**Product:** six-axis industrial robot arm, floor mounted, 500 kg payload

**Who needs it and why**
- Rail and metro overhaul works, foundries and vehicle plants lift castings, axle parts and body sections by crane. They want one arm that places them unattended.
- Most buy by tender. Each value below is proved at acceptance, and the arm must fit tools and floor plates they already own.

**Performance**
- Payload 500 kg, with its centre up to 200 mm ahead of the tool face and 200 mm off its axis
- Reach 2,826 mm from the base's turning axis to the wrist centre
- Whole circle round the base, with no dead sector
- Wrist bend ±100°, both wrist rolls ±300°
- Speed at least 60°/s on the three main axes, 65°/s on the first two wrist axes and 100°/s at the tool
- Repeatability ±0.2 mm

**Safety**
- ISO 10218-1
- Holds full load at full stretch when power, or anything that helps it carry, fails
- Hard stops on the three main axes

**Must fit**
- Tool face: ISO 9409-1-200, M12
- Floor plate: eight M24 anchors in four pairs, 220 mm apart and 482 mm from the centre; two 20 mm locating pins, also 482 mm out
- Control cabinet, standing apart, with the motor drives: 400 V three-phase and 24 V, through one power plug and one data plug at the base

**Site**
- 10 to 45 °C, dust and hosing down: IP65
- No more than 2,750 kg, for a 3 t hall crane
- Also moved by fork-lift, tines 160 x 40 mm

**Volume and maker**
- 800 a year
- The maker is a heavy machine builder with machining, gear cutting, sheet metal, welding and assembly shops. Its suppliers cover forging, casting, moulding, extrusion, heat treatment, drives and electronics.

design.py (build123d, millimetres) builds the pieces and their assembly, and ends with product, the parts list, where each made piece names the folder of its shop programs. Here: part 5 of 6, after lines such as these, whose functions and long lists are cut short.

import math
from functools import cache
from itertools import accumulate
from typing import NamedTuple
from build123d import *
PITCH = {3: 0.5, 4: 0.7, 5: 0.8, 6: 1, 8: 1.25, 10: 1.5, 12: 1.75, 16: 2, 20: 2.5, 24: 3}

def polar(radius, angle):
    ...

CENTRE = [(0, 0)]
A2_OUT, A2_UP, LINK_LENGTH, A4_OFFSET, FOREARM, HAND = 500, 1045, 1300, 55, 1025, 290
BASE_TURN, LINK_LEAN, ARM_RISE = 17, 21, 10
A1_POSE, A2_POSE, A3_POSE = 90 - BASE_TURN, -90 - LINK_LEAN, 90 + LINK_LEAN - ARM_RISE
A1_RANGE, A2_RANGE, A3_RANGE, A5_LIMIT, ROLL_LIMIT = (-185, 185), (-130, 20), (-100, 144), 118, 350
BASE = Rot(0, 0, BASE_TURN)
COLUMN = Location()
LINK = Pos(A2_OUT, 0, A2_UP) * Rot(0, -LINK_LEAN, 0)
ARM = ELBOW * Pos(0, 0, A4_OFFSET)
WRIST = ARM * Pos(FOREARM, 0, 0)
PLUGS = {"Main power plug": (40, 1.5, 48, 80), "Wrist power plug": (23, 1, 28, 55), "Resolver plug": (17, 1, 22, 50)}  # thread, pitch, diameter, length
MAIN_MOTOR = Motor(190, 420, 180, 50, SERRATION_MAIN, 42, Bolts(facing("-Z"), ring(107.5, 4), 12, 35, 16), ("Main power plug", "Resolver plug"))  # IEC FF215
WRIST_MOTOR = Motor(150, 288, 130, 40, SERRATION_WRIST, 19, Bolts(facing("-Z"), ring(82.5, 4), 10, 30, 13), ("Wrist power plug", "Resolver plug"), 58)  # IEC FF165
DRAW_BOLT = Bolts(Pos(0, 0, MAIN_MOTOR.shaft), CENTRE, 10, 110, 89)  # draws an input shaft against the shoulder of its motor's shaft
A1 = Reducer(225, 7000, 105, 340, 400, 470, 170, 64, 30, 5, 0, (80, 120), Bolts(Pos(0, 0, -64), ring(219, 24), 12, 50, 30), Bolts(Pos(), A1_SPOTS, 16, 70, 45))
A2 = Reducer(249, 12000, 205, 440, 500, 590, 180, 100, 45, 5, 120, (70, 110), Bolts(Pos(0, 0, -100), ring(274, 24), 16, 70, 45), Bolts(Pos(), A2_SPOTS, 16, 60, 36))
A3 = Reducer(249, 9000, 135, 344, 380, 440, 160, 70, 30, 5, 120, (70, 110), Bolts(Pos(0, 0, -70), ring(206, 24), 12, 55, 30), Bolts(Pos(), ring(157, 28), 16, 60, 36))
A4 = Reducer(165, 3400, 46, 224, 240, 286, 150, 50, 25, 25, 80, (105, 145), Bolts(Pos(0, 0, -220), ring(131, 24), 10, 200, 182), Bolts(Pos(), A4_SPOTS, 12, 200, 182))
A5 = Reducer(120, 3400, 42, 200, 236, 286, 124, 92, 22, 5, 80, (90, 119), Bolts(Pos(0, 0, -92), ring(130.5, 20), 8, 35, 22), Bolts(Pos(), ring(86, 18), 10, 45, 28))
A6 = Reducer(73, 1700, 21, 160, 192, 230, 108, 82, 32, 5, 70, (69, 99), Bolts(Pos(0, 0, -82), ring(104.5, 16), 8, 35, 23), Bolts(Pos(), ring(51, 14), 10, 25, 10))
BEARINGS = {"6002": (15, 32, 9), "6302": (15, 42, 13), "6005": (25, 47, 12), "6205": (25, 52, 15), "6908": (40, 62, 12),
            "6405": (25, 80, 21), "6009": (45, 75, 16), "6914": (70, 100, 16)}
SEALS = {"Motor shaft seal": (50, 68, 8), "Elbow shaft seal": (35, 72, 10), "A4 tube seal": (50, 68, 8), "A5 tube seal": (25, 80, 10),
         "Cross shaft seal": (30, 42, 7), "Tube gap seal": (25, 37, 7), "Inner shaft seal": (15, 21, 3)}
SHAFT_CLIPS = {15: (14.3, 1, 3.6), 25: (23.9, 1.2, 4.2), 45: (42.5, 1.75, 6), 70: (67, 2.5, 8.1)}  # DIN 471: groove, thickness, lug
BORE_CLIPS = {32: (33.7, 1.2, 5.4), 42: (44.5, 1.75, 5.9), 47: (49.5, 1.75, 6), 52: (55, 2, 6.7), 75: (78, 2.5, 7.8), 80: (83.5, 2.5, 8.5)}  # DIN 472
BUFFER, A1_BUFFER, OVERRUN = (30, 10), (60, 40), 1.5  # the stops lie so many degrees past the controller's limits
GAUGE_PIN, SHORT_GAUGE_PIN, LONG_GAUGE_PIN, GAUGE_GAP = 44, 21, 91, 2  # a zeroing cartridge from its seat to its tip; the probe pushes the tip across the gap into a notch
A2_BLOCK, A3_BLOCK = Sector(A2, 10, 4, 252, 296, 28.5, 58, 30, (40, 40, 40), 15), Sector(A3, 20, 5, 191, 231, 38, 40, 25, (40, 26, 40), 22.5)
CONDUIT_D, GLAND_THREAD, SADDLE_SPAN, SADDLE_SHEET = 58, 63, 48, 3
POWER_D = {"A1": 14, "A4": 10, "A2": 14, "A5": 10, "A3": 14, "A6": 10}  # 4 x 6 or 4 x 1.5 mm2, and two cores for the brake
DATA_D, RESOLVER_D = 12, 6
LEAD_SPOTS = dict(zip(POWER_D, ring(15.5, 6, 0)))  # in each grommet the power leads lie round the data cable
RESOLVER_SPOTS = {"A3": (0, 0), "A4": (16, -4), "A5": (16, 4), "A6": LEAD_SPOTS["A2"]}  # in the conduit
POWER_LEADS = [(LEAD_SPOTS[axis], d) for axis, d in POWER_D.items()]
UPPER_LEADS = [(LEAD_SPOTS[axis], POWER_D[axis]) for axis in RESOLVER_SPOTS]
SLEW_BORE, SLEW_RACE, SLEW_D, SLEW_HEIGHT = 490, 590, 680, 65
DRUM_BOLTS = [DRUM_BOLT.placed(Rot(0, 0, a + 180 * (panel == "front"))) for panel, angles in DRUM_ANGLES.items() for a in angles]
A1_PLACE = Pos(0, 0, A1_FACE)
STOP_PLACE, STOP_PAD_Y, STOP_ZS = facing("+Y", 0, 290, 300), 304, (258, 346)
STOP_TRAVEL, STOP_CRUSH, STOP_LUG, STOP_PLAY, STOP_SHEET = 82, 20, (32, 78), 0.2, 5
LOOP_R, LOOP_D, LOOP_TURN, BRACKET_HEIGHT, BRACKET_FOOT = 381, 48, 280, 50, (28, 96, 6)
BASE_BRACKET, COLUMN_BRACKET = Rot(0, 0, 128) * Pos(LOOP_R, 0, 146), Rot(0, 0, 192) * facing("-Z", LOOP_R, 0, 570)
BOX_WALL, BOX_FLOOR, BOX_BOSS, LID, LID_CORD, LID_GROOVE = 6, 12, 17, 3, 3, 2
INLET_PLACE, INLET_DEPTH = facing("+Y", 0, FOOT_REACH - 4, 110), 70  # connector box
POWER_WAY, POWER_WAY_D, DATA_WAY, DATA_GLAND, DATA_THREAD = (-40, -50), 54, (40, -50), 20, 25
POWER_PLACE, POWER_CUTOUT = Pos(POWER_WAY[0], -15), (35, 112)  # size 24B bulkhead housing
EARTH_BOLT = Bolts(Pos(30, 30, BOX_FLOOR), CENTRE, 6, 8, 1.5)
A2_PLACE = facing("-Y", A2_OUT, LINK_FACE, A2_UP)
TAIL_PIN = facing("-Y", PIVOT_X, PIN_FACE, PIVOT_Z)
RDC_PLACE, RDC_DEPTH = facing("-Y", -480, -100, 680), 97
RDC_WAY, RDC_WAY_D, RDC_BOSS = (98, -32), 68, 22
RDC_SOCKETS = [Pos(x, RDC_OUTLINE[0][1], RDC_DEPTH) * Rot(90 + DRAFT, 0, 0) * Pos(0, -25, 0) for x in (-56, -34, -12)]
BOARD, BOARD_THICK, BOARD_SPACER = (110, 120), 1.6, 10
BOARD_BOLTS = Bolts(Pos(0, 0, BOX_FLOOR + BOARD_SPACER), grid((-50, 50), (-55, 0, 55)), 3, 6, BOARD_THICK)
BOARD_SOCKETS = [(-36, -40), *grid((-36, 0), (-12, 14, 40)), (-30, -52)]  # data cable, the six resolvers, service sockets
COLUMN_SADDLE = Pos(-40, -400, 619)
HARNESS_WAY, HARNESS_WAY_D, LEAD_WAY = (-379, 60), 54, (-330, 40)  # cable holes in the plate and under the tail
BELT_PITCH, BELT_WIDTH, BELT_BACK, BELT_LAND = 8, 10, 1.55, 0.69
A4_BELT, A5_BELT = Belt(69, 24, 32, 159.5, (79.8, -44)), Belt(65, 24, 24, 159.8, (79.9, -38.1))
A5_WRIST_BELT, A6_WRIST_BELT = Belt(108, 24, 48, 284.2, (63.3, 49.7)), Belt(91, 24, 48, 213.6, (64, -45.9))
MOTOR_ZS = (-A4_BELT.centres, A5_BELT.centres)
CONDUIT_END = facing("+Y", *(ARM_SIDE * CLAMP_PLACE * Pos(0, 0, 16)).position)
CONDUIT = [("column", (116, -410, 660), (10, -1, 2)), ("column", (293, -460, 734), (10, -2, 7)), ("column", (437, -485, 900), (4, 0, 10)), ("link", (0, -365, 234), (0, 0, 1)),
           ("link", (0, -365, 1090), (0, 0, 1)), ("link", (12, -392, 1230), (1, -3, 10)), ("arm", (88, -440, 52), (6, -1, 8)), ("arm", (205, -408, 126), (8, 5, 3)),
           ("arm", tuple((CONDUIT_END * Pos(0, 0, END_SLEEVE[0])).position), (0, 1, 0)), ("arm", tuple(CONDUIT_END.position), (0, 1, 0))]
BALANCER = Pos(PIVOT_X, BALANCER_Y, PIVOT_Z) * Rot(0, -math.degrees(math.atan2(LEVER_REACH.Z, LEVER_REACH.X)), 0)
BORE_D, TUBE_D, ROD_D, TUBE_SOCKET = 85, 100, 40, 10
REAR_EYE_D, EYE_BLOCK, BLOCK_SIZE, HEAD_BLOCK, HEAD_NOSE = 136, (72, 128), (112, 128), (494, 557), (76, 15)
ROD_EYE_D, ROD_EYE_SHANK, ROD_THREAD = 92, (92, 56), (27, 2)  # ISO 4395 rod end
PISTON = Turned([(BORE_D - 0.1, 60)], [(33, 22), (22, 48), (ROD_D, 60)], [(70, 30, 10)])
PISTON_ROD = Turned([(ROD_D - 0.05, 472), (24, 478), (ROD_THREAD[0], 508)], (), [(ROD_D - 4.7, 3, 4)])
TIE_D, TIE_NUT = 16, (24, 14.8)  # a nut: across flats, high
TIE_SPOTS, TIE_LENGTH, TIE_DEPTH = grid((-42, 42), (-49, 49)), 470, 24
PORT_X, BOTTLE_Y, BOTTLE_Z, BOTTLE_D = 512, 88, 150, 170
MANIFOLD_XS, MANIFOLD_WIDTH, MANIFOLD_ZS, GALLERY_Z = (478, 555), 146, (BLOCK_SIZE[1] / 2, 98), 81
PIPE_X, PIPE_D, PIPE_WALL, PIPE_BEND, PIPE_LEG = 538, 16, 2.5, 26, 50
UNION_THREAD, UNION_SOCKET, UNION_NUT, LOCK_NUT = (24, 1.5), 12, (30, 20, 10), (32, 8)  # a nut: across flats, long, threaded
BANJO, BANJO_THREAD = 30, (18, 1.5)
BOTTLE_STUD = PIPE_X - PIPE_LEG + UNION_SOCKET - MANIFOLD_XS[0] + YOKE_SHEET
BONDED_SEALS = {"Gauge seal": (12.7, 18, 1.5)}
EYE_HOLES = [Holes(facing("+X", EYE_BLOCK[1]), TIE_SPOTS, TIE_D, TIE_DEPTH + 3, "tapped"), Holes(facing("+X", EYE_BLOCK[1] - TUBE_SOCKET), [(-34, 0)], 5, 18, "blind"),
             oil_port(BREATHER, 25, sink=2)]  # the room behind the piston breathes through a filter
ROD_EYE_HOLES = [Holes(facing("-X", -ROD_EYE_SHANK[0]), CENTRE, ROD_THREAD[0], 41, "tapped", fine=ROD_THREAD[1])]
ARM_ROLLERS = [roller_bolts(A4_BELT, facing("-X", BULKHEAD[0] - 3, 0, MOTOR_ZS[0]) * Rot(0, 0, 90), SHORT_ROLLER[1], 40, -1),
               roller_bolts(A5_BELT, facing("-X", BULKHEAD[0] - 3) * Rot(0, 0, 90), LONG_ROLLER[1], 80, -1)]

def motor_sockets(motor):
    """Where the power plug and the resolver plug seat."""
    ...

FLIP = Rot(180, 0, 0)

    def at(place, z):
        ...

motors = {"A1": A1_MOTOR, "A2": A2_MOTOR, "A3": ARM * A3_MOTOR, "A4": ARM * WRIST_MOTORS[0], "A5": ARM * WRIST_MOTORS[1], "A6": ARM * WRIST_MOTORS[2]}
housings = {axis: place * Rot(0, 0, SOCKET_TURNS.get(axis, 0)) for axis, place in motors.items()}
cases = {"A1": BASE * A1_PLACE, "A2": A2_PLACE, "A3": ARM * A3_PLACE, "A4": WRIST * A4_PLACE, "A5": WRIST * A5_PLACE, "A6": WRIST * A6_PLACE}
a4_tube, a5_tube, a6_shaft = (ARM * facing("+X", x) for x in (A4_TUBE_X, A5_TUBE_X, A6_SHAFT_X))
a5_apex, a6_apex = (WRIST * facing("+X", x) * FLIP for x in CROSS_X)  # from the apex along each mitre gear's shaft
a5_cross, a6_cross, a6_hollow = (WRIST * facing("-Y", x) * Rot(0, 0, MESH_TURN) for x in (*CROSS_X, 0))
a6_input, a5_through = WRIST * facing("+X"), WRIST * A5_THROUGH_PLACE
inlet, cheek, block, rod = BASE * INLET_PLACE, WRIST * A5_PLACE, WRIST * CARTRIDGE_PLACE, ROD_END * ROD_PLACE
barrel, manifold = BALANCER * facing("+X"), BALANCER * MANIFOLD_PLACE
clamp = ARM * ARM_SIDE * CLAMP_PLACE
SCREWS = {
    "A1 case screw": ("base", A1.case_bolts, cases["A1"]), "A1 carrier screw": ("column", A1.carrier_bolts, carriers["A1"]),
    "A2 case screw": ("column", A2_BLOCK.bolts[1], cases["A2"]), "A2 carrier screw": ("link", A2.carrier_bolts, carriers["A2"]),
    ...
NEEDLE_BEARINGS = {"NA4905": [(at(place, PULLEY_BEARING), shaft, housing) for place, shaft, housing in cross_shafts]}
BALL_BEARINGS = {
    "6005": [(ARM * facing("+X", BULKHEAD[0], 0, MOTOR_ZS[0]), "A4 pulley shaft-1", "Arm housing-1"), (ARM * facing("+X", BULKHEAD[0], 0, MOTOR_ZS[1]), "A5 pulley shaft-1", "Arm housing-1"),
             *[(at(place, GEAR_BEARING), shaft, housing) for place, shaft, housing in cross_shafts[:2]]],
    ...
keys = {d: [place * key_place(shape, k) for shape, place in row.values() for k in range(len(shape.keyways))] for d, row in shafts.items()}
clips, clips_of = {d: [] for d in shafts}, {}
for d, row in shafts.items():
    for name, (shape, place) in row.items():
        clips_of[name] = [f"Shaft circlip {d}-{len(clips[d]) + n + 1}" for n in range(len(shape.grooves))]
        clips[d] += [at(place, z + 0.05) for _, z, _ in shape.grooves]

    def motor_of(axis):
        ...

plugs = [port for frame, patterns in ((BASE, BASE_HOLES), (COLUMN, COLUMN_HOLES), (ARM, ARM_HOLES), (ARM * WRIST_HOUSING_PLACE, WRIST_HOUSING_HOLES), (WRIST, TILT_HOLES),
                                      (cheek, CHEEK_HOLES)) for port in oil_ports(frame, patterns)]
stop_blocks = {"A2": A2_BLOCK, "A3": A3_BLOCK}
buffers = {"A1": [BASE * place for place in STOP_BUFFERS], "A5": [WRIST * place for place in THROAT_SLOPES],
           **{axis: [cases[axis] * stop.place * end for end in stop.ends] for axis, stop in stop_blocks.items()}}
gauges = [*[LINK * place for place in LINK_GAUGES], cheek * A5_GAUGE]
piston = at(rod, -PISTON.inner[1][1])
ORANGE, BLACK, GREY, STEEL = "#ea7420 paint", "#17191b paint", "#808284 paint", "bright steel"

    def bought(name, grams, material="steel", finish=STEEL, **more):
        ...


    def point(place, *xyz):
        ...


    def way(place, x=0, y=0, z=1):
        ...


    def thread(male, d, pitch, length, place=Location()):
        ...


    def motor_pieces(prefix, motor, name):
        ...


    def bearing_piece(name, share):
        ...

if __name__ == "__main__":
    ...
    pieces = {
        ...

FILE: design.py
        **motor_pieces("Main motor", MAIN_MOTOR, "AC servo motor 400 V 8 kW at 3000 rpm, 50 N m and 25 A at stall, 128 N m at 64 A, with resolver, thermistor and 24 V twin-disc holding brake 140 N m"),
        **motor_pieces("Wrist motor", WRIST_MOTOR, "AC servo motor 400 V 4.5 kW at 3000 rpm, 20 N m and 10 A at stall, 60 N m at 32 A, with resolver, thermistor and 24 V holding brake 24 N m"),
        **{name: {"bought": f"ISO4762 M{row[1].d}x{row[1].length}"} for name, row in SCREWS.items()},  # grade 10.9, tightened to torque with thread lock
        **{f"Bearing {name} {part} ring": bearing_piece(name, share) for name in BEARINGS for part, share in (("inner", 0.3), ("outer", 0.7))},
        **{f"Bearing NA4905 {part} ring": bought("sealed needle roller bearing NA4905-2RS, 25 x 42 x 18", grams, "bearing steel") for part, grams in (("inner", 30), ("outer", 60))},
        **{name: bought("rotary shaft seal {} x {} x {}, FKM".format(*size), (size[1] ** 2 - size[0] ** 2) * size[2] / 1000, "rubber FKM", "black rubber") for name, size in SEALS.items()},
        **{f"Shaft circlip {d}": bought(f"shaft circlip DIN 471 {d} x {size[1]}", d * d / 260, "spring steel", "blackened steel", flexible=True) for d, size in SHAFT_CLIPS.items()},
        **{f"Bore circlip {d}": bought(f"bore circlip DIN 472 {d} x {size[1]}", d * d / 300, "spring steel", "blackened steel", flexible=True) for d, size in BORE_CLIPS.items()},
        **{name: bought(f"high-torque timing belt HTD 8M, aramid cord, 935 N working pull, {BELT_WIDTH} wide, endless, {belt.teeth * BELT_PITCH} long", 0.45 * belt.teeth, "rubber", "black rubber", flexible=True)
           for name, belt in (("A4 belt", A4_BELT), ("A5 belt", A5_BELT), ("A5 wrist belt", A5_WRIST_BELT), ("A6 wrist belt", A6_WRIST_BELT))},
        **{f"Slewing bearing {part} ring": bought("sealed crossed roller slewing bearing 490 x 680 x 70, static 1500 kN", 41000, "bearing steel") for part in ("inner", "outer")},
        "Low key": bought("parallel key DIN6885-3 A 6 x 4 x 18", 3), "Key": bought("parallel key DIN6885 A 5 x 5 x 18", 3), "Long key": bought("parallel key DIN6885 A 5 x 5 x 25", 5),
        "Drum washer": {"bought": "ISO7089 M6", "finish": "blackened steel"}, "Rod O-ring": {"bought": "ORING 35x3"}, "Eye O-ring": {"bought": "ORING 70x3"}, "Support ring": bought("support washer DIN 988 S 45 x 55 x 3", 18),
        "Grommet": bought("slit sealing grommet for seven cables, 68 mm hole", 50, "rubber EPDM", "black rubber"),
        "Harness grommet": bought("slit strain relief grommet for seven cables, 54 mm hole", 40, "rubber EPDM", "black rubber"),
        "Power grommet": bought("slit sealing and strain relief grommet for six cables, 54 mm hole", 35, "rubber EPDM", "black rubber"),
        "Gland insert": bought("slit sealing grommet for eight cables, 50 mm hole", 30, "rubber EPDM", "black rubber"),
        "Conduit end sleeve": bought("sealing end sleeve for 58 mm conduit and eight cables", 160, "rubber EPDM", "black rubber"),
        "Carrier bracket": bought("end bracket for a 48 mm round cable carrier", 220, finish="zinc steel"),
        "Key hole plug": {"bought": "ISO4026 M8x8"}, "Stop dowel": bought("hardened dowel pin ISO8734 12 m6 x 30", 27),
        "Diamond pin": bought("hardened diamond locating pin 12 x 30, relieved on half its length", 22),
        **{name: bought("bonded seal {} x {} x {}, steel with NBR lip, 400 bar".format(*size), 0.0055 * (size[1] ** 2 - size[0] ** 2) * size[2], finish="zinc steel") for name, size in BONDED_SEALS.items()},
        "Breather": bought("breather plug M12x1.5 with membrane filter and seal", 18, finish="zinc steel", threads=[thread(True, 12, 1.5, -10)]),
        "Tube needle bearing": bought("sealed needle roller bearing RNA4904-2RS, 25 x 37 x 17", 56, "bearing steel"),
        **{name: bought("closed cell EPDM foam seal cord 3 mm, butt joined", 3, "foam", "black rubber") for name in ("Panel seal", "Lid seal")},
        "Set screw": {"bought": "ISO4026 M6x6"}, "Dowel": {"bought": "ISO2338 12x30"}, "Tie nut": {"bought": "ISO4032 M16"}, "Tube O-ring": {"bought": "ORING 97x2"}, "Port O-ring": {"bought": "ORING 10x2"},
        "Tie rod": bought(f"stud bolt M{TIE_D} x {TIE_LENGTH}, grade 10.9", 740, finish="blackened steel",
                          threads=[thread(True, TIE_D, PITCH[TIE_D], 50), thread(True, TIE_D, PITCH[TIE_D], -35, Pos(0, 0, TIE_LENGTH))]),
        "Standoff": bought("hexagon standoff M3 x 10, male and female", 2, "brass", "brass", threads=[thread(True, 3, 0.5, -5), thread(False, 3, 0.5, -7, Pos(0, 0, BOARD_SPACER))]),
        "Long tension roller": bought("eccentric belt tension roller 62 x 22 on sealed bearings, throw 5, foot 39", 440),
        "Short tension roller": bought("eccentric belt tension roller 62 x 22 on sealed bearings, throw 5, foot 5", 340),
        "Steady bush": bought("wrapped bronze bush 15 x 17 x 20 with through oil grooves", 7, "bronze", "bronze"), "Rod bush": bought("wrapped PTFE-lined bush 40 x 44 x 30", 60, "bronze", "bronze"),
        "Rod eye bush": bought("maintenance-free steel bush with PTFE fabric liner, 50 x 58 x 50, 750 kN", 260),
        **{f"Pivot bearing {part} ring": bought("sealed maintenance-free spherical plain bearing GE50, 50 x 75 x 35, PTFE fabric liner, 440 kN", grams, "bearing steel")
           for part, grams in (("inner", 310), ("outer", 250))},
        **{name: bought(f"polyurethane stop buffer {' x '.join(map(str, size))} on a steel M8 stud", grams, "polyurethane", "black rubber", threads=[thread(True, 8, 1.25, -8)])
           for name, size, grams in (("Buffer", BUFFER, 22), ("A1 buffer", A1_BUFFER, 190), ("A2 buffer", A2_BLOCK.buffer, 150), ("A3 buffer", A3_BLOCK.buffer, 90))},
        **{name: bought(f"gauge cartridge M8 with cap, pin {pin}, stroke 7", 20, threads=[thread(True, 8, 1.25, -8)])
           for name, pin in (("Zeroing cartridge", GAUGE_PIN), ("Short zeroing cartridge", SHORT_GAUGE_PIN), ("Long zeroing cartridge", LONG_GAUGE_PIN))},
        "Fill valve": bought("hydraulic test coupling M12x1.5 with check valve, seal and cap, 630 bar", 45, finish="zinc steel", threads=[thread(True, 12, 1.5, -12)]),
        "Bursting disc": bought("bursting disc plug M12x1.5 with seal, 330 bar", 14, finish="zinc steel", threads=[thread(True, 12, 1.5, -12)]),
        "Union nut": bought("union nut DIN 3870 M24x1.5 with cutting ring, 16 S, 400 bar", 70, finish="zinc steel", threads=[thread(False, *UNION_THREAD, -UNION_NUT[2])]),
        "Neck nut": bought("bulkhead lock nut DIN 80705 M24x1.5", 28, finish="blackened steel", threads=[thread(False, *UNION_THREAD, LOCK_NUT[1])]),
        "Banjo": bought("banjo body 16 S with sealing edges, 400 bar", 130, finish="blackened steel", threads=[thread(True, *UNION_THREAD, UNION_SOCKET, Pos(0, 0, BOTTLE_Z - PIPE_LEG - GALLERY_Z))]),
        "Banjo bolt": bought("hollow banjo bolt M18x1.5, 400 bar", 105, finish="zinc steel", threads=[thread(True, *BANJO_THREAD, 16, Pos(0, 0, -BANJO - 12))]),
        "Oil plug": bought("screw plug DIN908 M12x1.5 with seal", 14, finish="zinc steel", threads=[thread(True, 12, 1.5, -12)]),
        "Inspection plug": bought("screw plug DIN908 M36x1.5 with seal", 130, finish="blackened steel", threads=[thread(True, 36, 1.5, -12)]),
        "Conduit saddle": bought("saddle clip DIN 1597 for 58 mm conduit", 120, finish="zinc steel"), "Black saddle": bought("coated saddle clip DIN 1597 for 58 mm conduit", 120, finish=BLACK),
        "Conduit gland": bought("conduit gland M63 x 1.5", 90, "PA6", "black plastic", threads=[thread(True, 63, 1.5, -12)]),
        "Gland nut": bought("lock nut M63 x 1.5", 20, "PA6", "black plastic", threads=[thread(False, 63, 1.5, 6)]),
        "Power connector": bought("heavy duty panel connector size 24B, nine contacts of 70 A and nine of 40 A at 690 V, twelve of 10 A, with earth contact and gasket", 480, "aluminium", GREY),
        "Power connector nut": {"bought": "ISO4032 M4"}, "Earth lug": bought("earth ring terminal M6, 10 mm2", 5, "copper", "zinc steel"),
        "Data connector": bought("panel connector M23, 12 contacts 24 V, mounting thread M25 x 1.5", 70, "zinc", "zinc steel", threads=[thread(True, DATA_THREAD, 1.5, -24)]),
        "Data connector nut": bought("lock nut M25 x 1.5", 15, threads=[thread(False, DATA_THREAD, 1.5, 6)]),
        "Data gland": bought(f"cable gland M{DATA_GLAND} x 1.5 with seal", 33, "brass", "zinc steel", threads=[thread(True, DATA_GLAND, 1.5, -10)]),
        "Service socket": bought("panel socket M12 with cap", 20, "brass", GREY, threads=[thread(True, 12, 1.5, -7)]),
        **{name: bought(f"keyed circular {kind}", grams, "zinc", BLACK, threads=[thread(False, *PLUGS[name][:2], 12)]) for name, kind, grams in
           (("Main power plug", "power plug M40, 630 V 70 A", 420), ("Wrist power plug", "power plug M23, 630 V 32 A", 110), ("Resolver plug", "signal plug M17, 8 contacts", 55))},
        "Rod seal": bought("hydraulic rod seal 40 x 55 x 10, u-cup, 400 bar", 14, "rubber NBR", "black rubber"),
        "Piston seal": bought("hydraulic piston seal 85 x 70 x 10, u-cup, 400 bar", 18, "rubber NBR", "black rubber"),
        "Bellows": bought("rod bellows 40 x 100, 80 to 380 long, with gauze vents and a clamping ring in its small cuff", 90, "rubber NBR", "black rubber", flexible=True),
        "Hose clip": bought("worm drive hose clip 70 to 90, band 9", 25, "stainless steel", flexible=True),
        "Accumulator": bought("bladder accumulator 5 litres, 330 bar, nitrogen, with fill valve", 14500, finish=BLACK, threads=[thread(True, *UNION_THREAD, -BOTTLE_STUD)]),
        "Pressure gauge": bought("back-entry pressure gauge 63, 0 to 400 bar", 200, finish="#e8e8e6 paint", threads=[thread(True, 12, 1.5, -12)])}
    pieces["Main motor rotor"]["threads"] = [thread(False, DRAW_BOLT.d, PITCH[DRAW_BOLT.d], -DRAW_BOLT.tapped().depth, DRAW_BOLT.at)]
    pieces["Cylinder eye"]["threads"] = [thread(False, TIE_D, PITCH[TIE_D], -EYE_HOLES[0].depth, EYE_HOLES[0].at * Pos(x, y)) for x, y in TIE_SPOTS]
    pieces["Piston rod"]["threads"] = [thread(True, *ROD_THREAD, -30, Pos(0, 0, PISTON_ROD.length))]
    pieces["Rod eye"]["threads"] = [thread(False, *ROD_THREAD, -ROD_EYE_HOLES[0].depth, ROD_EYE_HOLES[0].at)]
    for name in ("A2 carrier screw", "A3 carrier screw", "A3 case screw", "A4 case screw", "A5 case screw", "Cover screw", "Lever pin screw"):
        pieces[name]["finish"] = "#b9501a paint"
    for name in ("A2 case screw", "A6 carrier screw", "Pivot keeper screw", "Holder screw", "Clamp screw", "Wrist motor screw", "Manifold screw", "Yoke screw", "Guard screw"):
        pieces[name]["finish"] = "blackened steel"

    # ------------------------------------------------------------ what moves as one
    def no(name, *numbers):
        return [f"{name}-{n}" for n in numbers]

    def one(*names):
        return [f"{name}-1" for name in names]

    def every(name):
        _, bolts, *places = SCREWS[name]
        return no(name, *range(1, len(bolts.spots) * len(places) + 1))

    def case(axis):
        return one(f"{axis} reducer case", f"{axis} output seal") + ([] if axis == "A1" else no(f"{axis} main bearing", 1, 2))

    def stator(prefix, *numbers):
        return [f"{prefix} motor {part}-{n}" for n in numbers for part in ("housing", "stator", "brake", "resolver")]

    bodies = {
        "base": [*one("Base frame", "Stop cover", "Loop tray", "Carrier bracket", "Connector box", "Connector panel", "Power connector", "Data connector", "Data connector nut", "Power grommet", "Data gland", "Earth lug",
                      "Panel seal", "Slewing bearing inner ring", "Oil plug", "Front drum half", "Left drum quarter", "Right drum quarter"), *case("A1"),
                 *no("Power connector nut", 1, 2, 3, 4), *no("Drum washer", *range(1, 8)), *no("A1 buffer", 1, 2)],
        "stop slide": one("Stop slide"),
        "column": [*one("Rotating column", "Slewing bearing outer ring", "A1 reducer carrier", "Stop dog", "Converter box", "Converter lid", "Converter board", "Conduit gland", "Gland nut", "Grommet",
                        "Harness grommet", "Lid seal", "Gland insert", "A2 stop block", "Long zeroing cartridge", "Conduit saddle", "Pivot pin", "Pivot keeper"), *case("A2"), *stator("Main", 1, 2),
                   *no("Main power plug", 1, 2), *no("Resolver plug", 1, 2), "Stop dowel-1", "Diamond pin-1", "Carrier bracket-2", "Pivot bearing inner ring-1", *no("Pivot spacer", 1, 2),
                   *no("Standoff", *range(1, 7)), *no("Service socket", 1, 2, 3), *no("Motor shaft seal", 1, 2), *no("A2 buffer", 1, 2), *no("Oil plug", 2, 3, 4)],
        "link": [*one("Link arm", "A2 reducer carrier", "A3 reducer carrier", "Lever pin"), *no("Black saddle", 1, 2), *no("Zeroing cartridge", 1, 2)],
        "cylinder": [*one("Cylinder eye", "Cylinder tube", "Cylinder head", "Manifold", "Accumulator cradle", "Tube O-ring", "Port O-ring", "Rod seal", "Rod bush", "Bellows", "Hose clip",
                          "Pressure gauge", "Gauge seal", "Fill valve", "Bursting disc", "Breather", "Accumulator yoke", "Pipe guard", "Pivot bearing outer ring", "Bore circlip 75"),
                     *no("Accumulator pipe", 1, 2), *no("Union nut", 1, 2, 3, 4), *no("Neck nut", 1, 2), *no("Banjo", 1, 2), *no("Banjo bolt", 1, 2),
                     *no("Tie rod", 1, 2, 3, 4), *no("Tie nut", *range(1, 7)), *no("Accumulator", 1, 2)],
        "rod": [*one("Piston rod", "Piston", "Rod eye", "Piston seal", "Rod O-ring", "Rod eye bush"), *no("Eye O-ring", 1, 2)],
        "arm": [*one("Arm housing", "Counterweight", "Conduit bracket", "Clamp cap", "Belt hatch", "Wrist housing", "A4 belt", "A5 belt", "Elbow shaft seal", "A4 tube seal", "A3 stop block", "A4 gauge block",
                     "Short zeroing cartridge"), *case("A3"), *case("A4"), *stator("Main", 3), *stator("Wrist", 1, 2, 3), "Main power plug-3", *no("Wrist power plug", 1, 2, 3),
                *no("Resolver plug", 3, 4, 5, 6), *no("A3 buffer", 1, 2), "Stop dowel-2", "Diamond pin-2", "A4 belt-2", "A5 belt-2", *no("Key hole plug", 1, 2),
                *no("Inspection plug", 1, 2), *one("Short tension roller", "Long tension roller", "Conduit end sleeve"), *no("Oil plug", 5, 6, 7, 8)],
        "fork": [*one("Wrist fork", "Fork cheek", "Cheek cap", "Wrist cover", "Bearing block", "A4 reducer carrier", "A5 reducer carrier", "A5 wrist belt", "A6 wrist belt", "A5 tube seal",
                      "Bore circlip 80"), *no("Dowel", 1, 2), "Short tension roller-2", "Long tension roller-2", "Bore circlip 32-1", *no("Bore circlip 47", 1, 2), *no("Buffer", 1, 2),
                 *no("Bore circlip 42", 2, 3), *no("Cross shaft seal", 1, 2), "Zeroing cartridge-3", "Oil plug-11",
                 "Inspection plug-3", "A5 wrist belt-2", "A6 wrist belt-2"],
        "tilt": [*one("Tilting housing", "Trunnion", "A5 notch block", "A6 gauge block"), *case("A5"), *case("A6"), "Bore circlip 52-1", "Bore circlip 80-2", "Cross shaft seal-3",
                 "Bore circlip 42-4", "Short zeroing cartridge-2", *no("Oil plug", 9, 10)],
        "flange": one("Tool flange", "A6 reducer carrier"),
        "A1 rotor": one("Main motor rotor", "Input shaft", "A1 reducer input"),
        "A2 rotor": ["Main motor rotor-2", "Input shaft-2", "A2 reducer input-1"],
        "A3 rotor": ["Main motor rotor-3", "Elbow input shaft-1", "A3 reducer input-1"],
        "A4 rotor": [*one("Wrist motor rotor", "A4 pulley shaft", "Small pulley", "Low key", "Set screw"), "Spacer ring-7"],
        "A5 rotor": ["Wrist motor rotor-2", "A5 pulley shaft-1", "Small pulley-2", "Low key-2", "Spacer sleeve-1", "Set screw-2"],
        "A6 rotor": ["Wrist motor rotor-3", *one("Coupling", "A6 drive shaft", "A6 mitre gear"), *no("Key", 1, 2)],
        "A4 tube": [*one("A4 drive tube", "A4 pulley", "Support ring", "A4 reducer input", "Tube needle bearing", "Tube gap seal"), *no("Low key", 12, 13)],
        "A5 tube": [*one("A5 drive tube", "Mitre gear", "Spacer ring", "Inner shaft seal"), "Small pulley-3", *no("Low key", 3, 4), *no("Steady bush", 1, 2)],
        "A5 cross shaft": ["A5 cross shaft-1", "Mitre gear-2", "Small pulley-4", "Spacer ring-2", "Spacer sleeve-2", *no("Low key", 5, 6)],
        "A5 through shaft": [*one("A5 through shaft", "A5 pulley", "A5 reducer input"), *no("Long key", 1, 2)],
        "A6 cross shaft": ["A6 cross shaft-1", "Mitre gear-3", "Small pulley-5", *no("Spacer ring", 3, 6), *no("Low key", 7, 8)],
        "A6 hollow shaft": ["A6 hollow shaft-1", "Mitre gear-4", "A6 pulley-1", "Inner shaft seal-2", "Spacer ring-4", "Bore circlip 42-1", *no("Low key", 9, 10)],
        "A6 input shaft": ["A6 input shaft-1", "Mitre gear-5", "A6 reducer input-1", "Spacer ring-5", "Low key-11"]}
    body_of = {copy: body for body, row in bodies.items() for copy in row}
    for name, row in clips_of.items():
        bodies[body_of[f"{name}-1"]] += row
    for name, row in SCREWS.items():
        bodies[row[0]] += every(name)

    pressed = [("Small pulley-1", "A4 pulley shaft-1"), ("Small pulley-2", "A5 pulley shaft-1"), ("Small pulley-3", "A5 drive tube-1"), ("Small pulley-4", "A5 cross shaft-1"),
               ("Small pulley-5", "A6 cross shaft-1"), ("A4 pulley-1", "A4 drive tube-1"), ("A6 pulley-1", "A6 hollow shaft-1"),
               ("Mitre gear-1", "A5 drive tube-1"), ("Mitre gear-2", "A5 cross shaft-1"), ("Mitre gear-3", "A6 cross shaft-1"), ("Mitre gear-4", "A6 hollow shaft-1"),
               ("Mitre gear-5", "A6 input shaft-1"), ("A6 mitre gear-1", "A6 drive shaft-1"), ("Coupling-1", "A6 drive shaft-1"),
               ("Steady bush-1", "A5 drive tube-1"), ("Steady bush-2", "A5 drive tube-1"), ("Dowel-1", "Wrist fork-1"), ("Dowel-2", "Wrist fork-1"),
               ("Motor shaft seal-1", "Rotating column-1"), ("Motor shaft seal-2", "Rotating column-1"), ("Elbow shaft seal-1", "Arm housing-1"),
               ("A4 tube seal-1", "Wrist housing-1"), ("A5 tube seal-1", "Wrist fork-1"), ("Pivot pin-1", "Rotating column-1"), ("Lever pin-1", "Link arm-1"),
               ("Pivot bearing outer ring-1", "Cylinder eye-1"), ("Rod eye bush-1", "Rod eye-1"),
               ("Rod bush-1", "Cylinder head-1"), ("Rod seal-1", "Cylinder head-1"), ("Bellows-1", "Cylinder head-1"), ("Grommet-1", "Converter box-1"),
               ("Harness grommet-1", "Rotating column-1"), ("Cross shaft seal-1", "Bearing block-1"), ("Cross shaft seal-2", "Bearing block-1"), ("Cross shaft seal-3", "Trunnion-1"),
               ("Inner shaft seal-1", "A5 drive tube-1"), ("Inner shaft seal-2", "A6 hollow shaft-1"), ("Tube needle bearing-1", "A4 drive tube-1"), ("Tube gap seal-1", "A4 drive tube-1"),
               ("Power grommet-1", "Connector box-1"), ("Gland insert-1", "Conduit gland-1"), *[(f"{pin}-{n}", f"{axis} reducer case-1") for pin in ("Stop dowel", "Diamond pin") for n, axis in enumerate(stop_blocks, 1)]]
    for name, rows in (BALL_BEARINGS | NEEDLE_BEARINGS).items():
        for n, (_, shaft, housing) in enumerate(rows, 1):
            for part, host in (("inner", shaft), ("outer", housing)):
                bodies[body_of[host]].append(f"Bearing {name} {part} ring-{n}")
                if host not in ("A6 drive shaft-1", "A5 through shaft-1"):  # those rings are pushed on between two circlips
                    pressed.append((f"Bearing {name} {part} ring-{n}", host))

    # ------------------------------------------------------------ joints and drives
    ABOVE, BELOW, FAR, NEAR = [0, 0, 1], [0, 0, -1], [0, 1, 0], [0, -1, 0]
    AHEAD, BEHIND, ROD_OUT, ROD_IN, REAR = way(a6_input), way(a5_apex), way(barrel), way(barrel * FLIP), way(inlet)

    def hinge(name, on, place, axis, moves=None, **more):
        return {"name": name, "type": "hinge", "on": on, "moves": moves or name, "at": point(place), "axis": axis, **more}

    def through_reducer(rotor, axis, ratio, output="carrier"):
        return {"follows": rotor, "drive": axis, "ratio": ratio, "between": one(f"{axis} reducer input", f"{axis} reducer {output}"), "unit": True}

    def drive(axis, motor, number, rated, peak, speed, **more):
        return {"joint": axis, "by": [f"{motor} motor stator-{number}", f"{motor} motor rotor-{number}"], "rated": rated, "peak": peak, "speed": speed, "brake": True, **more}

    piston_x = (BALANCER.inverse() * at(piston, PISTON.length)).position.X
    stroke = [EYE_BLOCK[1] - TUBE_SOCKET + PISTON.length - piston_x, HEAD_BLOCK[0] + TUBE_SOCKET - piston_x]
    joints = [
        hinge("A1", "base", A1_PLACE, ABOVE, "column", range=[a - A1_POSE for a in A1_RANGE]),
        hinge("A2", "column", A2_PLACE, FAR, "link", range=[a - A2_POSE for a in A2_RANGE]),
        hinge("A3", "link", cases["A3"], FAR, "arm", range=[a - A3_POSE for a in A3_RANGE]),
        hinge("A4", "arm", cases["A4"], AHEAD, "fork", range=[-ROLL_LIMIT, ROLL_LIMIT]),
        hinge("A5", "fork", WRIST, FAR, "tilt", range=[-A5_LIMIT, A5_LIMIT]),
        hinge("A6", "tilt", cases["A6"], AHEAD, "flange", range=[-ROLL_LIMIT, ROLL_LIMIT]),
        {"name": "stop slide", "type": "slide", "on": "base", "moves": "stop slide", "at": point(BASE * STOP_PLACE), "axis": way(BASE, 1, 0, 0), "range": [-STOP_TRAVEL, STOP_TRAVEL]},
        hinge("cylinder", "column", BALANCER, FAR, range=[-17, 5]),  # the lever swings it; it has no stop of its own
        {"name": "rod", "type": "slide", "on": "cylinder", "moves": "rod", "at": point(rod), "axis": ROD_OUT, "range": stroke},
        hinge("A1 rotor", "column", motors["A1"], ABOVE), hinge("A2 rotor", "column", motors["A2"], FAR), hinge("A3 rotor", "arm", motors["A3"], FAR),
        # The shafts to A5 and A6 run in bearings of two links each, and the controller cancels the coupling; each is hinged to the link that holds its gear
        hinge("A4 rotor", "arm", motors["A4"], AHEAD), hinge("A5 rotor", "arm", motors["A5"], AHEAD), hinge("A6 rotor", "fork", a6_apex, AHEAD),
        hinge("A4 tube", "arm", a4_tube, AHEAD), hinge("A5 tube", "fork", a5_apex, AHEAD),
        hinge("A5 cross shaft", "fork", a5_cross, FAR), hinge("A5 through shaft", "fork", a5_through, FAR),
        hinge("A6 cross shaft", "fork", a6_cross, FAR), hinge("A6 hollow shaft", "tilt", a6_hollow, FAR), hinge("A6 input shaft", "tilt", a6_input, AHEAD)]
    couples = [
        through_reducer("A1 rotor", "A1", A1.ratio - 1), through_reducer("A2 rotor", "A2", A2.ratio), through_reducer("A3 rotor", "A3", -A3.ratio),
        through_reducer("A4 tube", "A4", A4.ratio), through_reducer("A5 through shaft", "A5", 1 - A5.ratio, "case"), through_reducer("A6 input shaft", "A6", A6.ratio),
        *[{"follows": "A4 rotor", "drive": "A4 tube", "between": ["Small pulley-1", "A4 pulley-1"], "belt": belt} for belt in no("A4 belt", 1, 2)],
        *[{"follows": "A5 cross shaft", "drive": "A5 through shaft", "between": ["Small pulley-4", "A5 pulley-1"], "belt": belt} for belt in no("A5 wrist belt", 1, 2)],
        {"follows": "A5 tube", "drive": "A5 cross shaft", "ratio": -1, "between": no("Mitre gear", 1, 2)},
        *[{"follows": "A5 rotor", "drive": "A5 tube", "between": no("Small pulley", 2, 3), "belt": belt} for belt in no("A5 belt", 1, 2)],
        {"follows": "A6 hollow shaft", "drive": "A6 input shaft", "ratio": 1, "between": no("Mitre gear", 4, 5)},
        *[{"follows": "A6 cross shaft", "drive": "A6 hollow shaft", "between": ["Small pulley-5", "A6 pulley-1"], "belt": belt} for belt in no("A6 wrist belt", 1, 2)],
        {"follows": "A6 rotor", "drive": "A6 cross shaft", "ratio": -1, "between": ["A6 mitre gear-1", "Mitre gear-3"]}]

    # ------------------------------------------------------------ order of assembly
    def put(what, side, travel=120):
        return {"put": [what] if isinstance(what, str) else what, "from": side, "travel": travel}

    def screw_in(name):
        _, bolts, place, *_ = SCREWS[name]
        return put(every(name), way(place * bolts.at), bolts.length + 20)

    def from_below(name):
        """Each screw is started from the side, between deck and column, and tightened straight from below through a driver hole in the deck."""
        bolts = SCREWS[name][1]
        drop = bolts.length - bolts.grip + max(bolts.grip, SLEW_HEIGHT) + 1
        return [{"put": [copy], "path": [[0, 0, -drop], [*point(bolts.at, x, y)[:2], 0]]} for copy, (x, y) in zip(every(name), bolts.spots)]

    def reducer(axis):
        return case(axis) + one(f"{axis} reducer carrier", f"{axis} reducer input")

    def servo(prefix, n):
        return stator(prefix, n) + [f"{prefix} motor rotor-{n}"]

    def bearing(name, n=1):
        return [f"Bearing {name} {part} ring-{n}" for part in ("inner", "outer")]

    def key_in(n, name="Low key", then=None):
        out = way({"Low key": keys[25] + keys[45], "Key": keys[15], "Long key": keys[15][2:]}[name][n - 1])
        return {"put": no(name, n), "path": [[4 * v for v in out], [200 * v for v in then]]} if then else put(no(name, n), out, 15)

    def clip_on(shaft, groove, side, travel=120):
        return put(clips_of[shaft][groove], side, travel)

    def gear_on(n, key, shaft, side, groove=0):
        return [put(f"Spacer ring-{n}", side), key_in(key), put(f"Mitre gear-{n}", side), clip_on(shaft, groove, side, 20)]

    def shaft_in(n, shaft, balls):
        """The needle bearing's inner ring is backed up from the pulley's side while the shaft and its ball bearing are pressed in."""
        return [put(bearing("NA4905", n), FAR, 200), put(f"Bore circlip 42-{n + 1}", FAR), put(f"{shaft}-1", FAR, 200), put(f"Cross shaft seal-{n}", FAR), put(balls, FAR)]

    def fit(name, places, *numbers):
        """Fittings that are screwed in along their own axes."""
        return [put(f"{name}-{n}", way(places[n - 1]), 50) for n in numbers]

    def block_on(axis, name):
        _, bolts, place = SCREWS[f"{axis} block screw"]
        return [screw_in(f"{axis} case screw"), put(name, way(place * bolts.at)), screw_in(f"{axis} block screw")]

    def roller_in(axis, name, n):
        """With its screw in it, it comes in through its motor's pilot and is held through the hatch."""
        _, y, z = ARM_ROLLERS[n].at.position
        return [built(f"{axis} roller", f"{name} tension roller-1", screw_in(f"{axis} roller screw")),
                {"put": [f"@{axis} roller"], "path": [point(Rot(0, -ARM_RISE, 0), *move) for move in ((-40, 0, 0), (0, -y, MOTOR_ZS[n] - z), (-250, 0, 0))]}]

    def main_drive(axis, n, shaft, side, *first):
        return [built(f"{axis} drive", shaft, *first, put(servo("Main", n), side), screw_in(f"{axis} draw bolt")), put(f"@{axis} drive", side, 600), screw_in(f"{axis} motor screw")]

    def built(name, first, *steps):
        return {"group": name, "steps": [{"put": [first]}, *steps]}

    order = [
        {"put": ["Base frame-1"]}, *fit("Oil plug", plugs, 1), put(one("Loop tray", "Carrier bracket"), ABOVE, 400), screw_in("Tray screw"), screw_in("Base bracket screw"),
        put(reducer("A1"), ABOVE, 250), screw_in("A1 case screw"),
        put(one("Slewing bearing inner ring", "Slewing bearing outer ring"), ABOVE), screw_in("Inner ring screw"),
        built("column", "Rotating column-1", put("Carrier bracket-2", BELOW), screw_in("Column bracket screw")),
        put("@column", ABOVE), screw_in("A1 carrier screw"), *from_below("Outer ring screw"), put("Stop dog-1", [1, 0, 0], 250), *from_below("Dog screw"),
        *fit("A1 buffer", buffers["A1"], 1, 2), put("Stop slide-1", REAR), put("Stop cover-1", REAR), screw_in("Stop cover screw"), put("Harness grommet-1", ABOVE, 40),
        put("Long zeroing cartridge-1", ABOVE), put("Motor shaft seal-1", ABOVE, 500), *main_drive("A1", 1, "Input shaft-1", ABOVE), put("Oil plug-4", ABOVE, 600),
        built("A2 stop", "A2 stop block-1", *fit("A2 buffer", buffers["A2"], 1, 2)), put(reducer("A2"), NEAR, 300), *block_on("A2", "@A2 stop"), put(["Stop dowel-1", "Diamond pin-1"], NEAR),
        put("Link arm-1", NEAR, 300), screw_in("A2 carrier screw"),
        put("Motor shaft seal-2", FAR, 400), put(no("Oil plug", 2, 3), FAR, 400), *main_drive("A2", 2, "Input shaft-2", FAR),
        built("A3 stop", "A3 stop block-1", *fit("A3 buffer", buffers["A3"], 1, 2)),
        built("arm", "Arm housing-1", put("Elbow shaft seal-1", NEAR, 200), put(reducer("A3"), NEAR, 200), put("Conduit bracket-1", NEAR), screw_in("Holder screw"),
              *block_on("A3", "@A3 stop"), put(["Stop dowel-2", "Diamond pin-2"], NEAR), put(no("Inspection plug", 1, 2), NEAR)),
        put("@arm", FAR, 300), screw_in("A3 carrier screw"), *main_drive("A3", 3, "Elbow input shaft-1", FAR, put(bearing("6908"), NEAR, 200)),
        put("Wrist housing-1", AHEAD), put("A4 tube seal-1", AHEAD, 200),
        built("A4 tube", "A4 drive tube-1", put(bearing("6009", 2), AHEAD), clip_on("A4 drive tube", 2, AHEAD), key_in(13), put("Tube needle bearing-1", BEHIND), put("Tube gap seal-1", AHEAD)),
        put("@A4 tube", AHEAD, 800), put(bearing("6009"), BEHIND, 250),
        put(reducer("A4"), AHEAD, 200), *block_on("A4", "A4 gauge block-1"),
        put("Support ring-1", BEHIND, 250), clip_on("A4 drive tube", 1, BEHIND, 250), key_in(12, then=BEHIND), put("A4 pulley-1", BEHIND, 250), clip_on("A4 drive tube", 0, BEHIND, 250),
        {"put": no("A4 belt", 1, 2), "in_place": "threaded"}, *roller_in("A4", "Short", 0),
        built("A4 stage", "A4 pulley shaft-1", key_in(1), put("Small pulley-1", AHEAD), put("Spacer ring-7", AHEAD), put(bearing("6005"), AHEAD),
              put(servo("Wrist", 1), BEHIND), put("Set screw-1", FAR)), put("@A4 stage", BEHIND, 250),
        built("A6 shaft", "A6 drive shaft-1", clip_on("A6 drive shaft", 1, AHEAD), key_in(2, "Key"), put("A6 mitre gear-1", AHEAD), clip_on("A6 drive shaft", 2, AHEAD),
              clip_on("A6 drive shaft", 3, AHEAD), put("Bore circlip 32-1", AHEAD), put(bearing("6002"), AHEAD), clip_on("A6 drive shaft", 4, AHEAD)),
        built("A5 tube", "A5 drive tube-1", put("Steady bush-2", AHEAD, 400), put("Steady bush-1", BEHIND, 400), put("Inner shaft seal-1", BEHIND), put(bearing("6405"), AHEAD),
              *gear_on(1, 4, "A5 drive tube", AHEAD, 2)),
        built("block", "Bearing block-1", *shaft_in(1, "A5 cross shaft", bearing("6005", 3)), *shaft_in(2, "A6 cross shaft", bearing("6005", 4)),
              put(no("Bore circlip 47", 1, 2), FAR), *gear_on(2, 5, "A5 cross shaft", FAR),
              *gear_on(3, 7, "A6 cross shaft", FAR), put(["Spacer sleeve-2", "Spacer ring-6"], NEAR), key_in(6), key_in(8), put("Small pulley-5", NEAR), clip_on("A6 cross shaft", 1, NEAR)),
        built("fork", "Wrist fork-1", put(bearing("6914"), NEAR), put("@A6 shaft", BEHIND, 300), put("@A5 tube", BEHIND, 1000), put("Bore circlip 80-1", BEHIND, 1000), put("A5 tube seal-1", BEHIND, 1000),
              put("@block", NEAR, 200), screw_in("Block screw"), put(no("Dowel", 1, 2), FAR), *fit("Buffer", buffers["A5"], 1, 2)),
        put("@fork", AHEAD, 900), screw_in("A4 carrier screw"),
        built("A6 input", "A6 input shaft-1", put(bearing("6405", 2), BEHIND), *gear_on(5, 11, "A6 input shaft", BEHIND)),
        built("trunnion", "Trunnion-1", *shaft_in(3, "A6 hollow shaft", bearing("6205")), put("Bore circlip 52-1", FAR), put("Inner shaft seal-2", FAR), *gear_on(4, 9, "A6 hollow shaft", FAR),
              key_in(10, then=NEAR)),
        built("through shaft", "A5 through shaft-1", key_in(1, "Long key")),
        built("hand", "Tilting housing-1", put("@A6 input", AHEAD, 200), put("Bore circlip 80-2", AHEAD, 200), put("@trunnion", NEAR), screw_in("Trunnion screw"),
              put("@through shaft", FAR, 350), put(reducer("A5"), FAR), *block_on("A5", "A5 notch block-1"), put(reducer("A6"), AHEAD), *block_on("A6", "A6 gauge block-1"),
              put("Tool flange-1", AHEAD), screw_in("A6 carrier screw"), *fit("Oil plug", plugs, 9, 10)),
        put("@hand", FAR, 400), clip_on("Trunnion", 0, NEAR),
        put("Fork cheek-1", FAR), screw_in("Cheek screw"), screw_in("A5 carrier screw"), put("Cheek cap-1", FAR), screw_in("Cheek cap screw"),
        put(no("A6 wrist belt", 1, 2), NEAR), put("A6 pulley-1", NEAR), clip_on("A6 hollow shaft", 1, NEAR), clip_on("A5 through shaft", 0, NEAR), put(bearing("6302"), NEAR),
        put("Bore circlip 42-1", NEAR), put("Short tension roller-2", NEAR), screw_in("Inner roller screw"),
        put("Small pulley-4", NEAR), clip_on("A5 cross shaft", 1, NEAR), key_in(2, "Long key", NEAR), put(no("A5 wrist belt", 1, 2), NEAR), put("A5 pulley-1", NEAR),
        clip_on("A5 through shaft", 1, NEAR), put("Long tension roller-2", NEAR), screw_in("Outer roller screw"), put("Wrist cover-1", NEAR), screw_in("Cover screw"), put("Inspection plug-3", NEAR),
        clip_on("A5 drive tube", 1, BEHIND, 250), key_in(3, then=BEHIND), put("Small pulley-3", BEHIND, 250), clip_on("A5 drive tube", 0, BEHIND, 250),
        {"put": no("A5 belt", 1, 2), "in_place": "threaded"}, *roller_in("A5", "Long", 1),
        built("A5 stage", "A5 pulley shaft-1", key_in(2), put("Small pulley-2", AHEAD), put("Spacer sleeve-1", AHEAD), put(bearing("6005", 2), AHEAD),
              put(servo("Wrist", 2), BEHIND), put("Set screw-2", FAR)), put("@A5 stage", BEHIND, 250),

        clip_on("A6 drive shaft", 0, BEHIND, 200), key_in(1, "Key", BEHIND), put("Coupling-1", BEHIND, 200), put(servo("Wrist", 3), BEHIND), screw_in("Wrist motor screw"),
        put(no("Key hole plug", 1, 2), BEHIND, 300), put("Belt hatch-1", FAR), screw_in("Hatch screw"),
        *fit("Oil plug", plugs, 5, 6, 7, 8, 11), *fit("Zeroing cartridge", gauges, 1, 2, 3), put(no("Short zeroing cartridge", 1, 2), FAR),
        *[{"put": [f"Wrist power plug-{n}", f"Resolver plug-{n + 3}"], "path": [point(Location((0, 0, 0), housings[axis].orientation), *move) for move in ((0, 0, 13), (40, 0, 0))]}
          for n, axis in enumerate(("A4", "A5", "A6"), 1)],
        {"put": ["Counterweight-1"], "path": [[0, 10, 0], [600 * v for v in BEHIND]]}, screw_in("Counterweight screw"),
        built("rod", "Piston rod-1", put("Rod O-ring-1", ROD_IN), put("Piston-1", ROD_IN), screw_in("Piston screw"), put("Piston seal-1", ROD_IN)),
        built("head", "Cylinder head-1", put("Rod bush-1", ROD_OUT), put("Rod seal-1", ROD_IN), put("Gauge seal-1", NEAR), put("Pressure gauge-1", NEAR)),
        built("manifold", "Manifold-1", put("Bursting disc-1", ROD_IN), put("Fill valve-1", way(manifold)), put("Accumulator yoke-1", ROD_IN), screw_in("Yoke screw"),
              put("Port O-ring-1", way(manifold * FLIP))),
        *[built(f"pipe {n}", f"Accumulator pipe-{n}", put(f"Union nut-{2 * n}", ROD_IN), put(f"Union nut-{2 * n - 1}", way(manifold * FLIP)), put(f"Banjo-{n}", way(manifold * FLIP)))
          for n in (1, 2)],
        built("counterbalance", "Cylinder eye-1", put(one("Pivot bearing inner ring", "Pivot bearing outer ring"), NEAR), put("Bore circlip 75-1", NEAR),
              put("Cylinder tube-1", ROD_OUT), put("Tube O-ring-1", ROD_OUT),
              put(no("Tie rod", 1, 2, 3, 4), ROD_OUT), put("Accumulator cradle-1", ROD_OUT, 500), put(no("Tie nut", 5, 6), ROD_OUT, 500), put("@rod", ROD_OUT, 500), put("@head", ROD_OUT, 300),
              put(no("Tie nut", 1, 2, 3, 4), ROD_OUT), put("Bellows-1", ROD_OUT, 200), {"put": ["Hose clip-1"], "in_place": "opened"},
              put("Rod eye-1", ROD_OUT), put("Rod eye bush-1", NEAR),
              put("@manifold", way(manifold)), screw_in("Manifold screw"), put(no("Accumulator", 1, 2), ROD_IN, 600), put(no("Neck nut", 1, 2), ROD_OUT),
              put("@pipe 1", ROD_OUT), put("Banjo bolt-1", NEAR), put("@pipe 2", ROD_OUT), put("Banjo bolt-2", FAR),
              put("Pipe guard-1", way(manifold), 220), screw_in("Guard screw"), screw_in("Guard tail screw"),
              put("Breather-1", NEAR), put("Eye O-ring-1", FAR), put("Eye O-ring-2", NEAR)),
        put("Pivot pin-1", NEAR, 200), put("Pivot spacer-1", NEAR), put("Conduit saddle-1", ABOVE), screw_in("Column saddle screw"),
        {**put("@counterbalance", NEAR, 300), "turn": {"at": point(TAIL_PIN), "axis": FAR, "angle": 12}},  # on to its pivot, then up behind the link's ear
        put("Lever pin-1", NEAR, 200), screw_in("Lever pin screw"), put("Pivot spacer-2", NEAR), put("Pivot keeper-1", NEAR), screw_in("Pivot keeper screw"),
        put("Converter box-1", NEAR, 450), screw_in("Converter box screw"), put("Grommet-1", NEAR), put(no("Standoff", *range(1, 7)), NEAR), put("Converter board-1", NEAR), screw_in("Board screw"),
        put(no("Service socket", 1, 2, 3), way(RDC_PLACE * RDC_SOCKETS[0])),
        built("lid", "Converter lid-1", put("Conduit gland-1", NEAR), put("Gland nut-1", FAR), put("Gland insert-1", FAR)), put("Lid seal-1", NEAR), put("@lid", NEAR, 350), screw_in("Lid screw"),
        put(no("Black saddle", 1, 2), NEAR, 200), screw_in("Link saddle screw"), put("Conduit end sleeve-1", way(clamp, 0, 1, 0)), put("Clamp cap-1", way(clamp, 0, 1, 0)), screw_in("Clamp screw"),
        {"put": one("Main power plug", "Resolver plug"), "path": [[-40, 0, 0], [0, 0, 300]]}, put(["Main power plug-2", "Resolver plug-2"], [-1, 0, 0], 40),
        put(["Main power plug-3", "Resolver plug-3"], BEHIND),
        put("Left drum quarter-1", way(BASE, 1, 1, 0), 500), put("Right drum quarter-1", way(BASE, -1, 1, 0), 500), put("Front drum half-1", way(inlet * FLIP), 500),
        *[put(f"Drum {part}-{n}", way(BASE * bolts.at), 40) for n, bolts in enumerate(DRUM_BOLTS, 1) for part in ("washer", "screw")],
        built("inlet", "Connector box-1", put("Data gland-1", way(inlet * FLIP)), put("Power grommet-1", REAR), put("Earth lug-1", REAR), screw_in("Earth screw")),
        put("@inlet", REAR), screw_in("Connector box screw"),
        built("panel", "Connector panel-1", put(one("Power connector", "Data connector"), REAR), screw_in("Power connector screw"),
              put([*no("Power connector nut", 1, 2, 3, 4), "Data connector nut-1"], way(inlet * FLIP))),
        put("Panel seal-1", REAR), put("@panel", REAR), screw_in("Panel screw")]

    # ------------------------------------------------------------ cables
    def route(body, frame, radius, *corners):
        """Points and directions along straight runs that are joined by bends of this radius."""
        spots = [(frame * Pos(*corner)).position for corner in corners]
        runs = [(b - a).normalized() for a, b in zip(spots, spots[1:])]
        marks = [(spots[0], runs[0])]
        for spot, before, after in zip(spots[1:], runs, runs[1:]):
            reach = radius * math.tan(math.radians(before.get_angle(after) / 2))
            marks += [(spot - before * reach, before), (spot + after * reach, after)]
        return [[body, [round(v, 1) for v in spot], [round(v, 4) for v in run]] for spot, run in [*marks, (spots[-1], runs[-1])]]

    def mark(body, frame, spot, direction):
        return [body, point(frame, *spot), way(frame, *direction)]

    def cable(d, marks, finish="black rubber"):
        return {"d": d, "finish": finish, "through": marks}

    def at_grommet(spot, y):
        """A point in line with that hole of the converter box's grommet."""
        x, _, z = point(RDC_PLACE * Pos(*RDC_WAY), *spot)
        return x, y, z

    def over_plate(spot, z):
        """A point in line with that hole of the grommet in the column's plate."""
        return HARNESS_WAY[0] + spot[0], HARNESS_WAY[1] + spot[1], z

    def in_carrier(bracket, spot, along):
        """A point of a lead near an end of the carrier, where the leads lie closer than in a grommet."""
        return point(bracket, 0.86 * spot[0], along, BRACKET_HEIGHT - 0.86 * spot[1])

    def to_carrier(d, entry, spot):
        """From a base connector to the carrier's fixed end."""
        start, inside = (point(INLET_PLACE * Pos(*entry), *spot, z) for z in (INLET_DEPTH + LID - 24, LOOP_R + 8 - INLET_PLACE.position.Y))
        return cable(d, route("base", BASE, 3.2 * d, start, inside, *[in_carrier(BASE_BRACKET, (-spot[0], spot[1]), along) for along in (-100, 0)]))

    def from_carrier(d, spot, *onward):
        """From the carrier's moving end up through the column's plate."""
        ends = [in_carrier(COLUMN_BRACKET, (-spot[0], -spot[1]), along) for along in (0, 40)]
        return cable(d, route("column", COLUMN, 3.05 * d, *ends, over_plate(spot, ends[0][2]), *onward))

    def drum_loop():
        """The carrier: round the pedestal on its tray, up in a rolling bend, and back to the column's bracket."""
        first, last = at(BASE * BASE_BRACKET, BRACKET_HEIGHT), at(COLUMN_BRACKET, BRACKET_HEIGHT)
        low, high = first.position.Z, last.position.Z
        lower = [mark("base", Rot(0, 0, a), (LOOP_R, 0, low), (0, 1, 0)) for a in range(LOOP_TURN - 120, LOOP_TURN + 1, 30)]
        bend = [mark("base", Rot(0, 0, LOOP_TURN + math.degrees(ahead / LOOP_R)), (LOOP_R, 0, (low + high) / 2 + up), (0, -up, ahead))
                for ahead, up in (polar((high - low) / 2, a) for a in (-45, 0, 45))]
        upper = [mark("column", Rot(0, 0, a), (LOOP_R, 0, high), (0, -1, 0)) for a in range(LOOP_TURN, LOOP_TURN - 61, -30)]
        return [mark("base", first, (0, -15, 0), (0, 1, 0)), *lower, *bend, *upper, mark("column", last, (0, 15, 0), (0, 1, 0))]

    def plug_end(axis, lead, frame=COLUMN):
        motor = motor_of(axis)
        return point(frame.inverse() * housings[axis] * motor_sockets(motor)[lead], 0, 0, PLUGS[motor.plugs[lead]][3])

    def to_board(socket, x, high, z):
        """Corners from a socket of the converter board out through the floor of its box."""
        spot = point(RDC_PLACE * BOARD_BOLTS.at, *BOARD_SOCKETS[socket], BOARD_THICK + 7)
        return spot, (spot[0], high, spot[2]), (x, high, z)

    def arm_lead(axis, lead, lane):
        x, y, z = plug_end(axis, lead, ARM)
        x0, y0, z0 = point(CONDUIT_END, *(LEAD_SPOTS, RESOLVER_SPOTS)[lead][axis])
        side, top, turn = 212 + 18 * lane, 86 + 14 * lead, -335 - 16 * lead
        over = [(x0, y0, z0), (x0, -140, z0), (x0 - 50, -50, z0 + 40), (x0 - 130, side, z0 + 40)]
        if axis == "A3":
            return route("arm", ARM, 45, *over, (x - 70, y, 70), (x - 70, y, z), (x, y, z))
        onward = {"A5": [(turn, side, 45), (turn, 112, 45), (turn, 112, z), (turn, y, z)], "A6": [(turn - 45, side, z), (turn - 45, y, z)],
                  "A4": [(turn, side, -45), (turn, 112, -45), (turn, 112, -230), (turn + 45, y, -335), (-385, y, -335), (x + 24, y, z)]}
        return route("arm", ARM, 32, *over, (-130, side, top), (-270, side, top), *onward[axis], (x, y, z))

    gland, a1_spot, a2_spot = RDC_PLACE * Pos(*RDC_WAY, 0), LEAD_SPOTS["A1"], LEAD_SPOTS["A2"]
    way_x, mouth, way_z = point(gland, 0, 0, RDC_DEPTH + LID + 3)
    (a1_x, _, a1_power), (_, _, a1_resolver), (a2_x, a2_power, _), (_, a2_resolver, _) = (plug_end(axis, lead) for axis in ("A1", "A2") for lead in (0, 1))

    # Rails, all from the controller cabinet through the two base connectors:
    #   400 V three-phase from six servo drivers: 25 A (64 peak) to each of the motors A1 to A3, 10 A (32 peak) to each of A4 to A6, each in a lead of its own;
    #   the cabinet holds their fuses. Earth goes to its own screw in the connector box, and on to each motor's housing.
    #   24 V, 10 A from the brake output to the six holding brakes, in the same leads. The stop button drops the drivers' contactor and this rail.
    #   24 V, 0.3 A to the converter board, in the data cable with its RS-422 link. The board makes 5 V and 3.3 V, excites the six resolvers and reads them and the thermistors.
    # All seven pass A1 in the carrier. The power leads of A1 and A2 then go straight to their motors; those of A3 to A6 go straight through the converter box into the conduit,
    # with their resolver leads, and leave it on the arm. Inside carrier and conduit they are not drawn
    cables = [
        cable(LOOP_D, drum_loop(), "black plastic"), *[to_carrier(d, POWER_WAY, spot) for spot, d in POWER_LEADS], to_carrier(DATA_D, DATA_WAY, *CENTRE),
        *[from_carrier(d, spot, over_plate(spot, way_z + spot[1]), at_grommet(spot, -40), at_grommet(spot, mouth)) for spot, d in UPPER_LEADS],
        from_carrier(DATA_D, *CENTRE, over_plate(*CENTRE, way_z), at_grommet(*CENTRE, -40), *to_board(0, *at_grommet(*CENTRE, -172))[::-1]),
        cable(6, route("base", inlet, 20, point(POWER_PLACE, 0, 45, INLET_DEPTH + LID - 24), point(POWER_PLACE, 0, 45, BOX_FLOOR + 5), point(EARTH_BOLT.at, -20.5, 0, 5)), "#8fb82a plastic"),
        cable(CONDUIT_D, [*route("column", COLUMN, 180, point(gland, 0, 0, RDC_DEPTH + LID + 3), (way_x, COLUMN_SADDLE.position.Y, way_z), point(COLUMN_SADDLE, 0, 0, CONDUIT_D / 2)),
                          *[mark(body, {"column": COLUMN, "link": LINK, "arm": ARM}[body], spot, direction) for body, spot, direction in CONDUIT]], "black plastic"),
        from_carrier(POWER_D["A1"], a1_spot, over_plate(a1_spot, 610), (LEAD_WAY[0] + 8, LEAD_WAY[1], 660), (LEAD_WAY[0] + 8, LEAD_WAY[1], 770), (LEAD_WAY[0] + 40, 0, a1_power), (a1_x, 0, a1_power)),
        cable(RESOLVER_D, route("column", COLUMN, 20, *to_board(1, *at_grommet(a1_spot, -156)), at_grommet(a1_spot, -65), (LEAD_WAY[0] - 10, LEAD_WAY[1] - 10, way_z - 10),
                                (LEAD_WAY[0] - 10, LEAD_WAY[1] - 10, 770), (LEAD_WAY[0] + 25, 0, a1_resolver), plug_end("A1", 1))),
        from_carrier(POWER_D["A2"], a2_spot, over_plate(a2_spot, 650), (way_x - 20, 170, 655), (-250, a2_power, 680), (200, a2_power, A2_UP), (a2_x, a2_power, A2_UP)),
        cable(RESOLVER_D, route("column", COLUMN, 20, *to_board(2, *at_grommet(a2_spot, -156)), at_grommet(a2_spot, -70), (way_x - 56, 140, way_z - 22), (-250, a2_resolver - 24, 660),
                                (200, a2_resolver, A2_UP), plug_end("A2", 1))),
        *[cable(RESOLVER_D, route("column", COLUMN, 20, *to_board(3 + k, *at_grommet(spot, -164)), at_grommet(spot, mouth))) for k, spot in enumerate(RESOLVER_SPOTS.values())],
        *[cable(3, route("column", RDC_PLACE, 10, point(place, 0, 0, -7), point(place, 0, 0, -30), point(BOARD_BOLTS.at * Pos(*BOARD_SOCKETS[-1]), 5 * k - 5, 0, BOARD_THICK + 7)))
          for k, place in enumerate(RDC_SOCKETS)],
        *[cable(d, arm_lead(axis, lead, lane)) for lane, axis in enumerate(("A5", "A6", "A4", "A3")) for lead, d in enumerate((POWER_D[axis], RESOLVER_D))]]
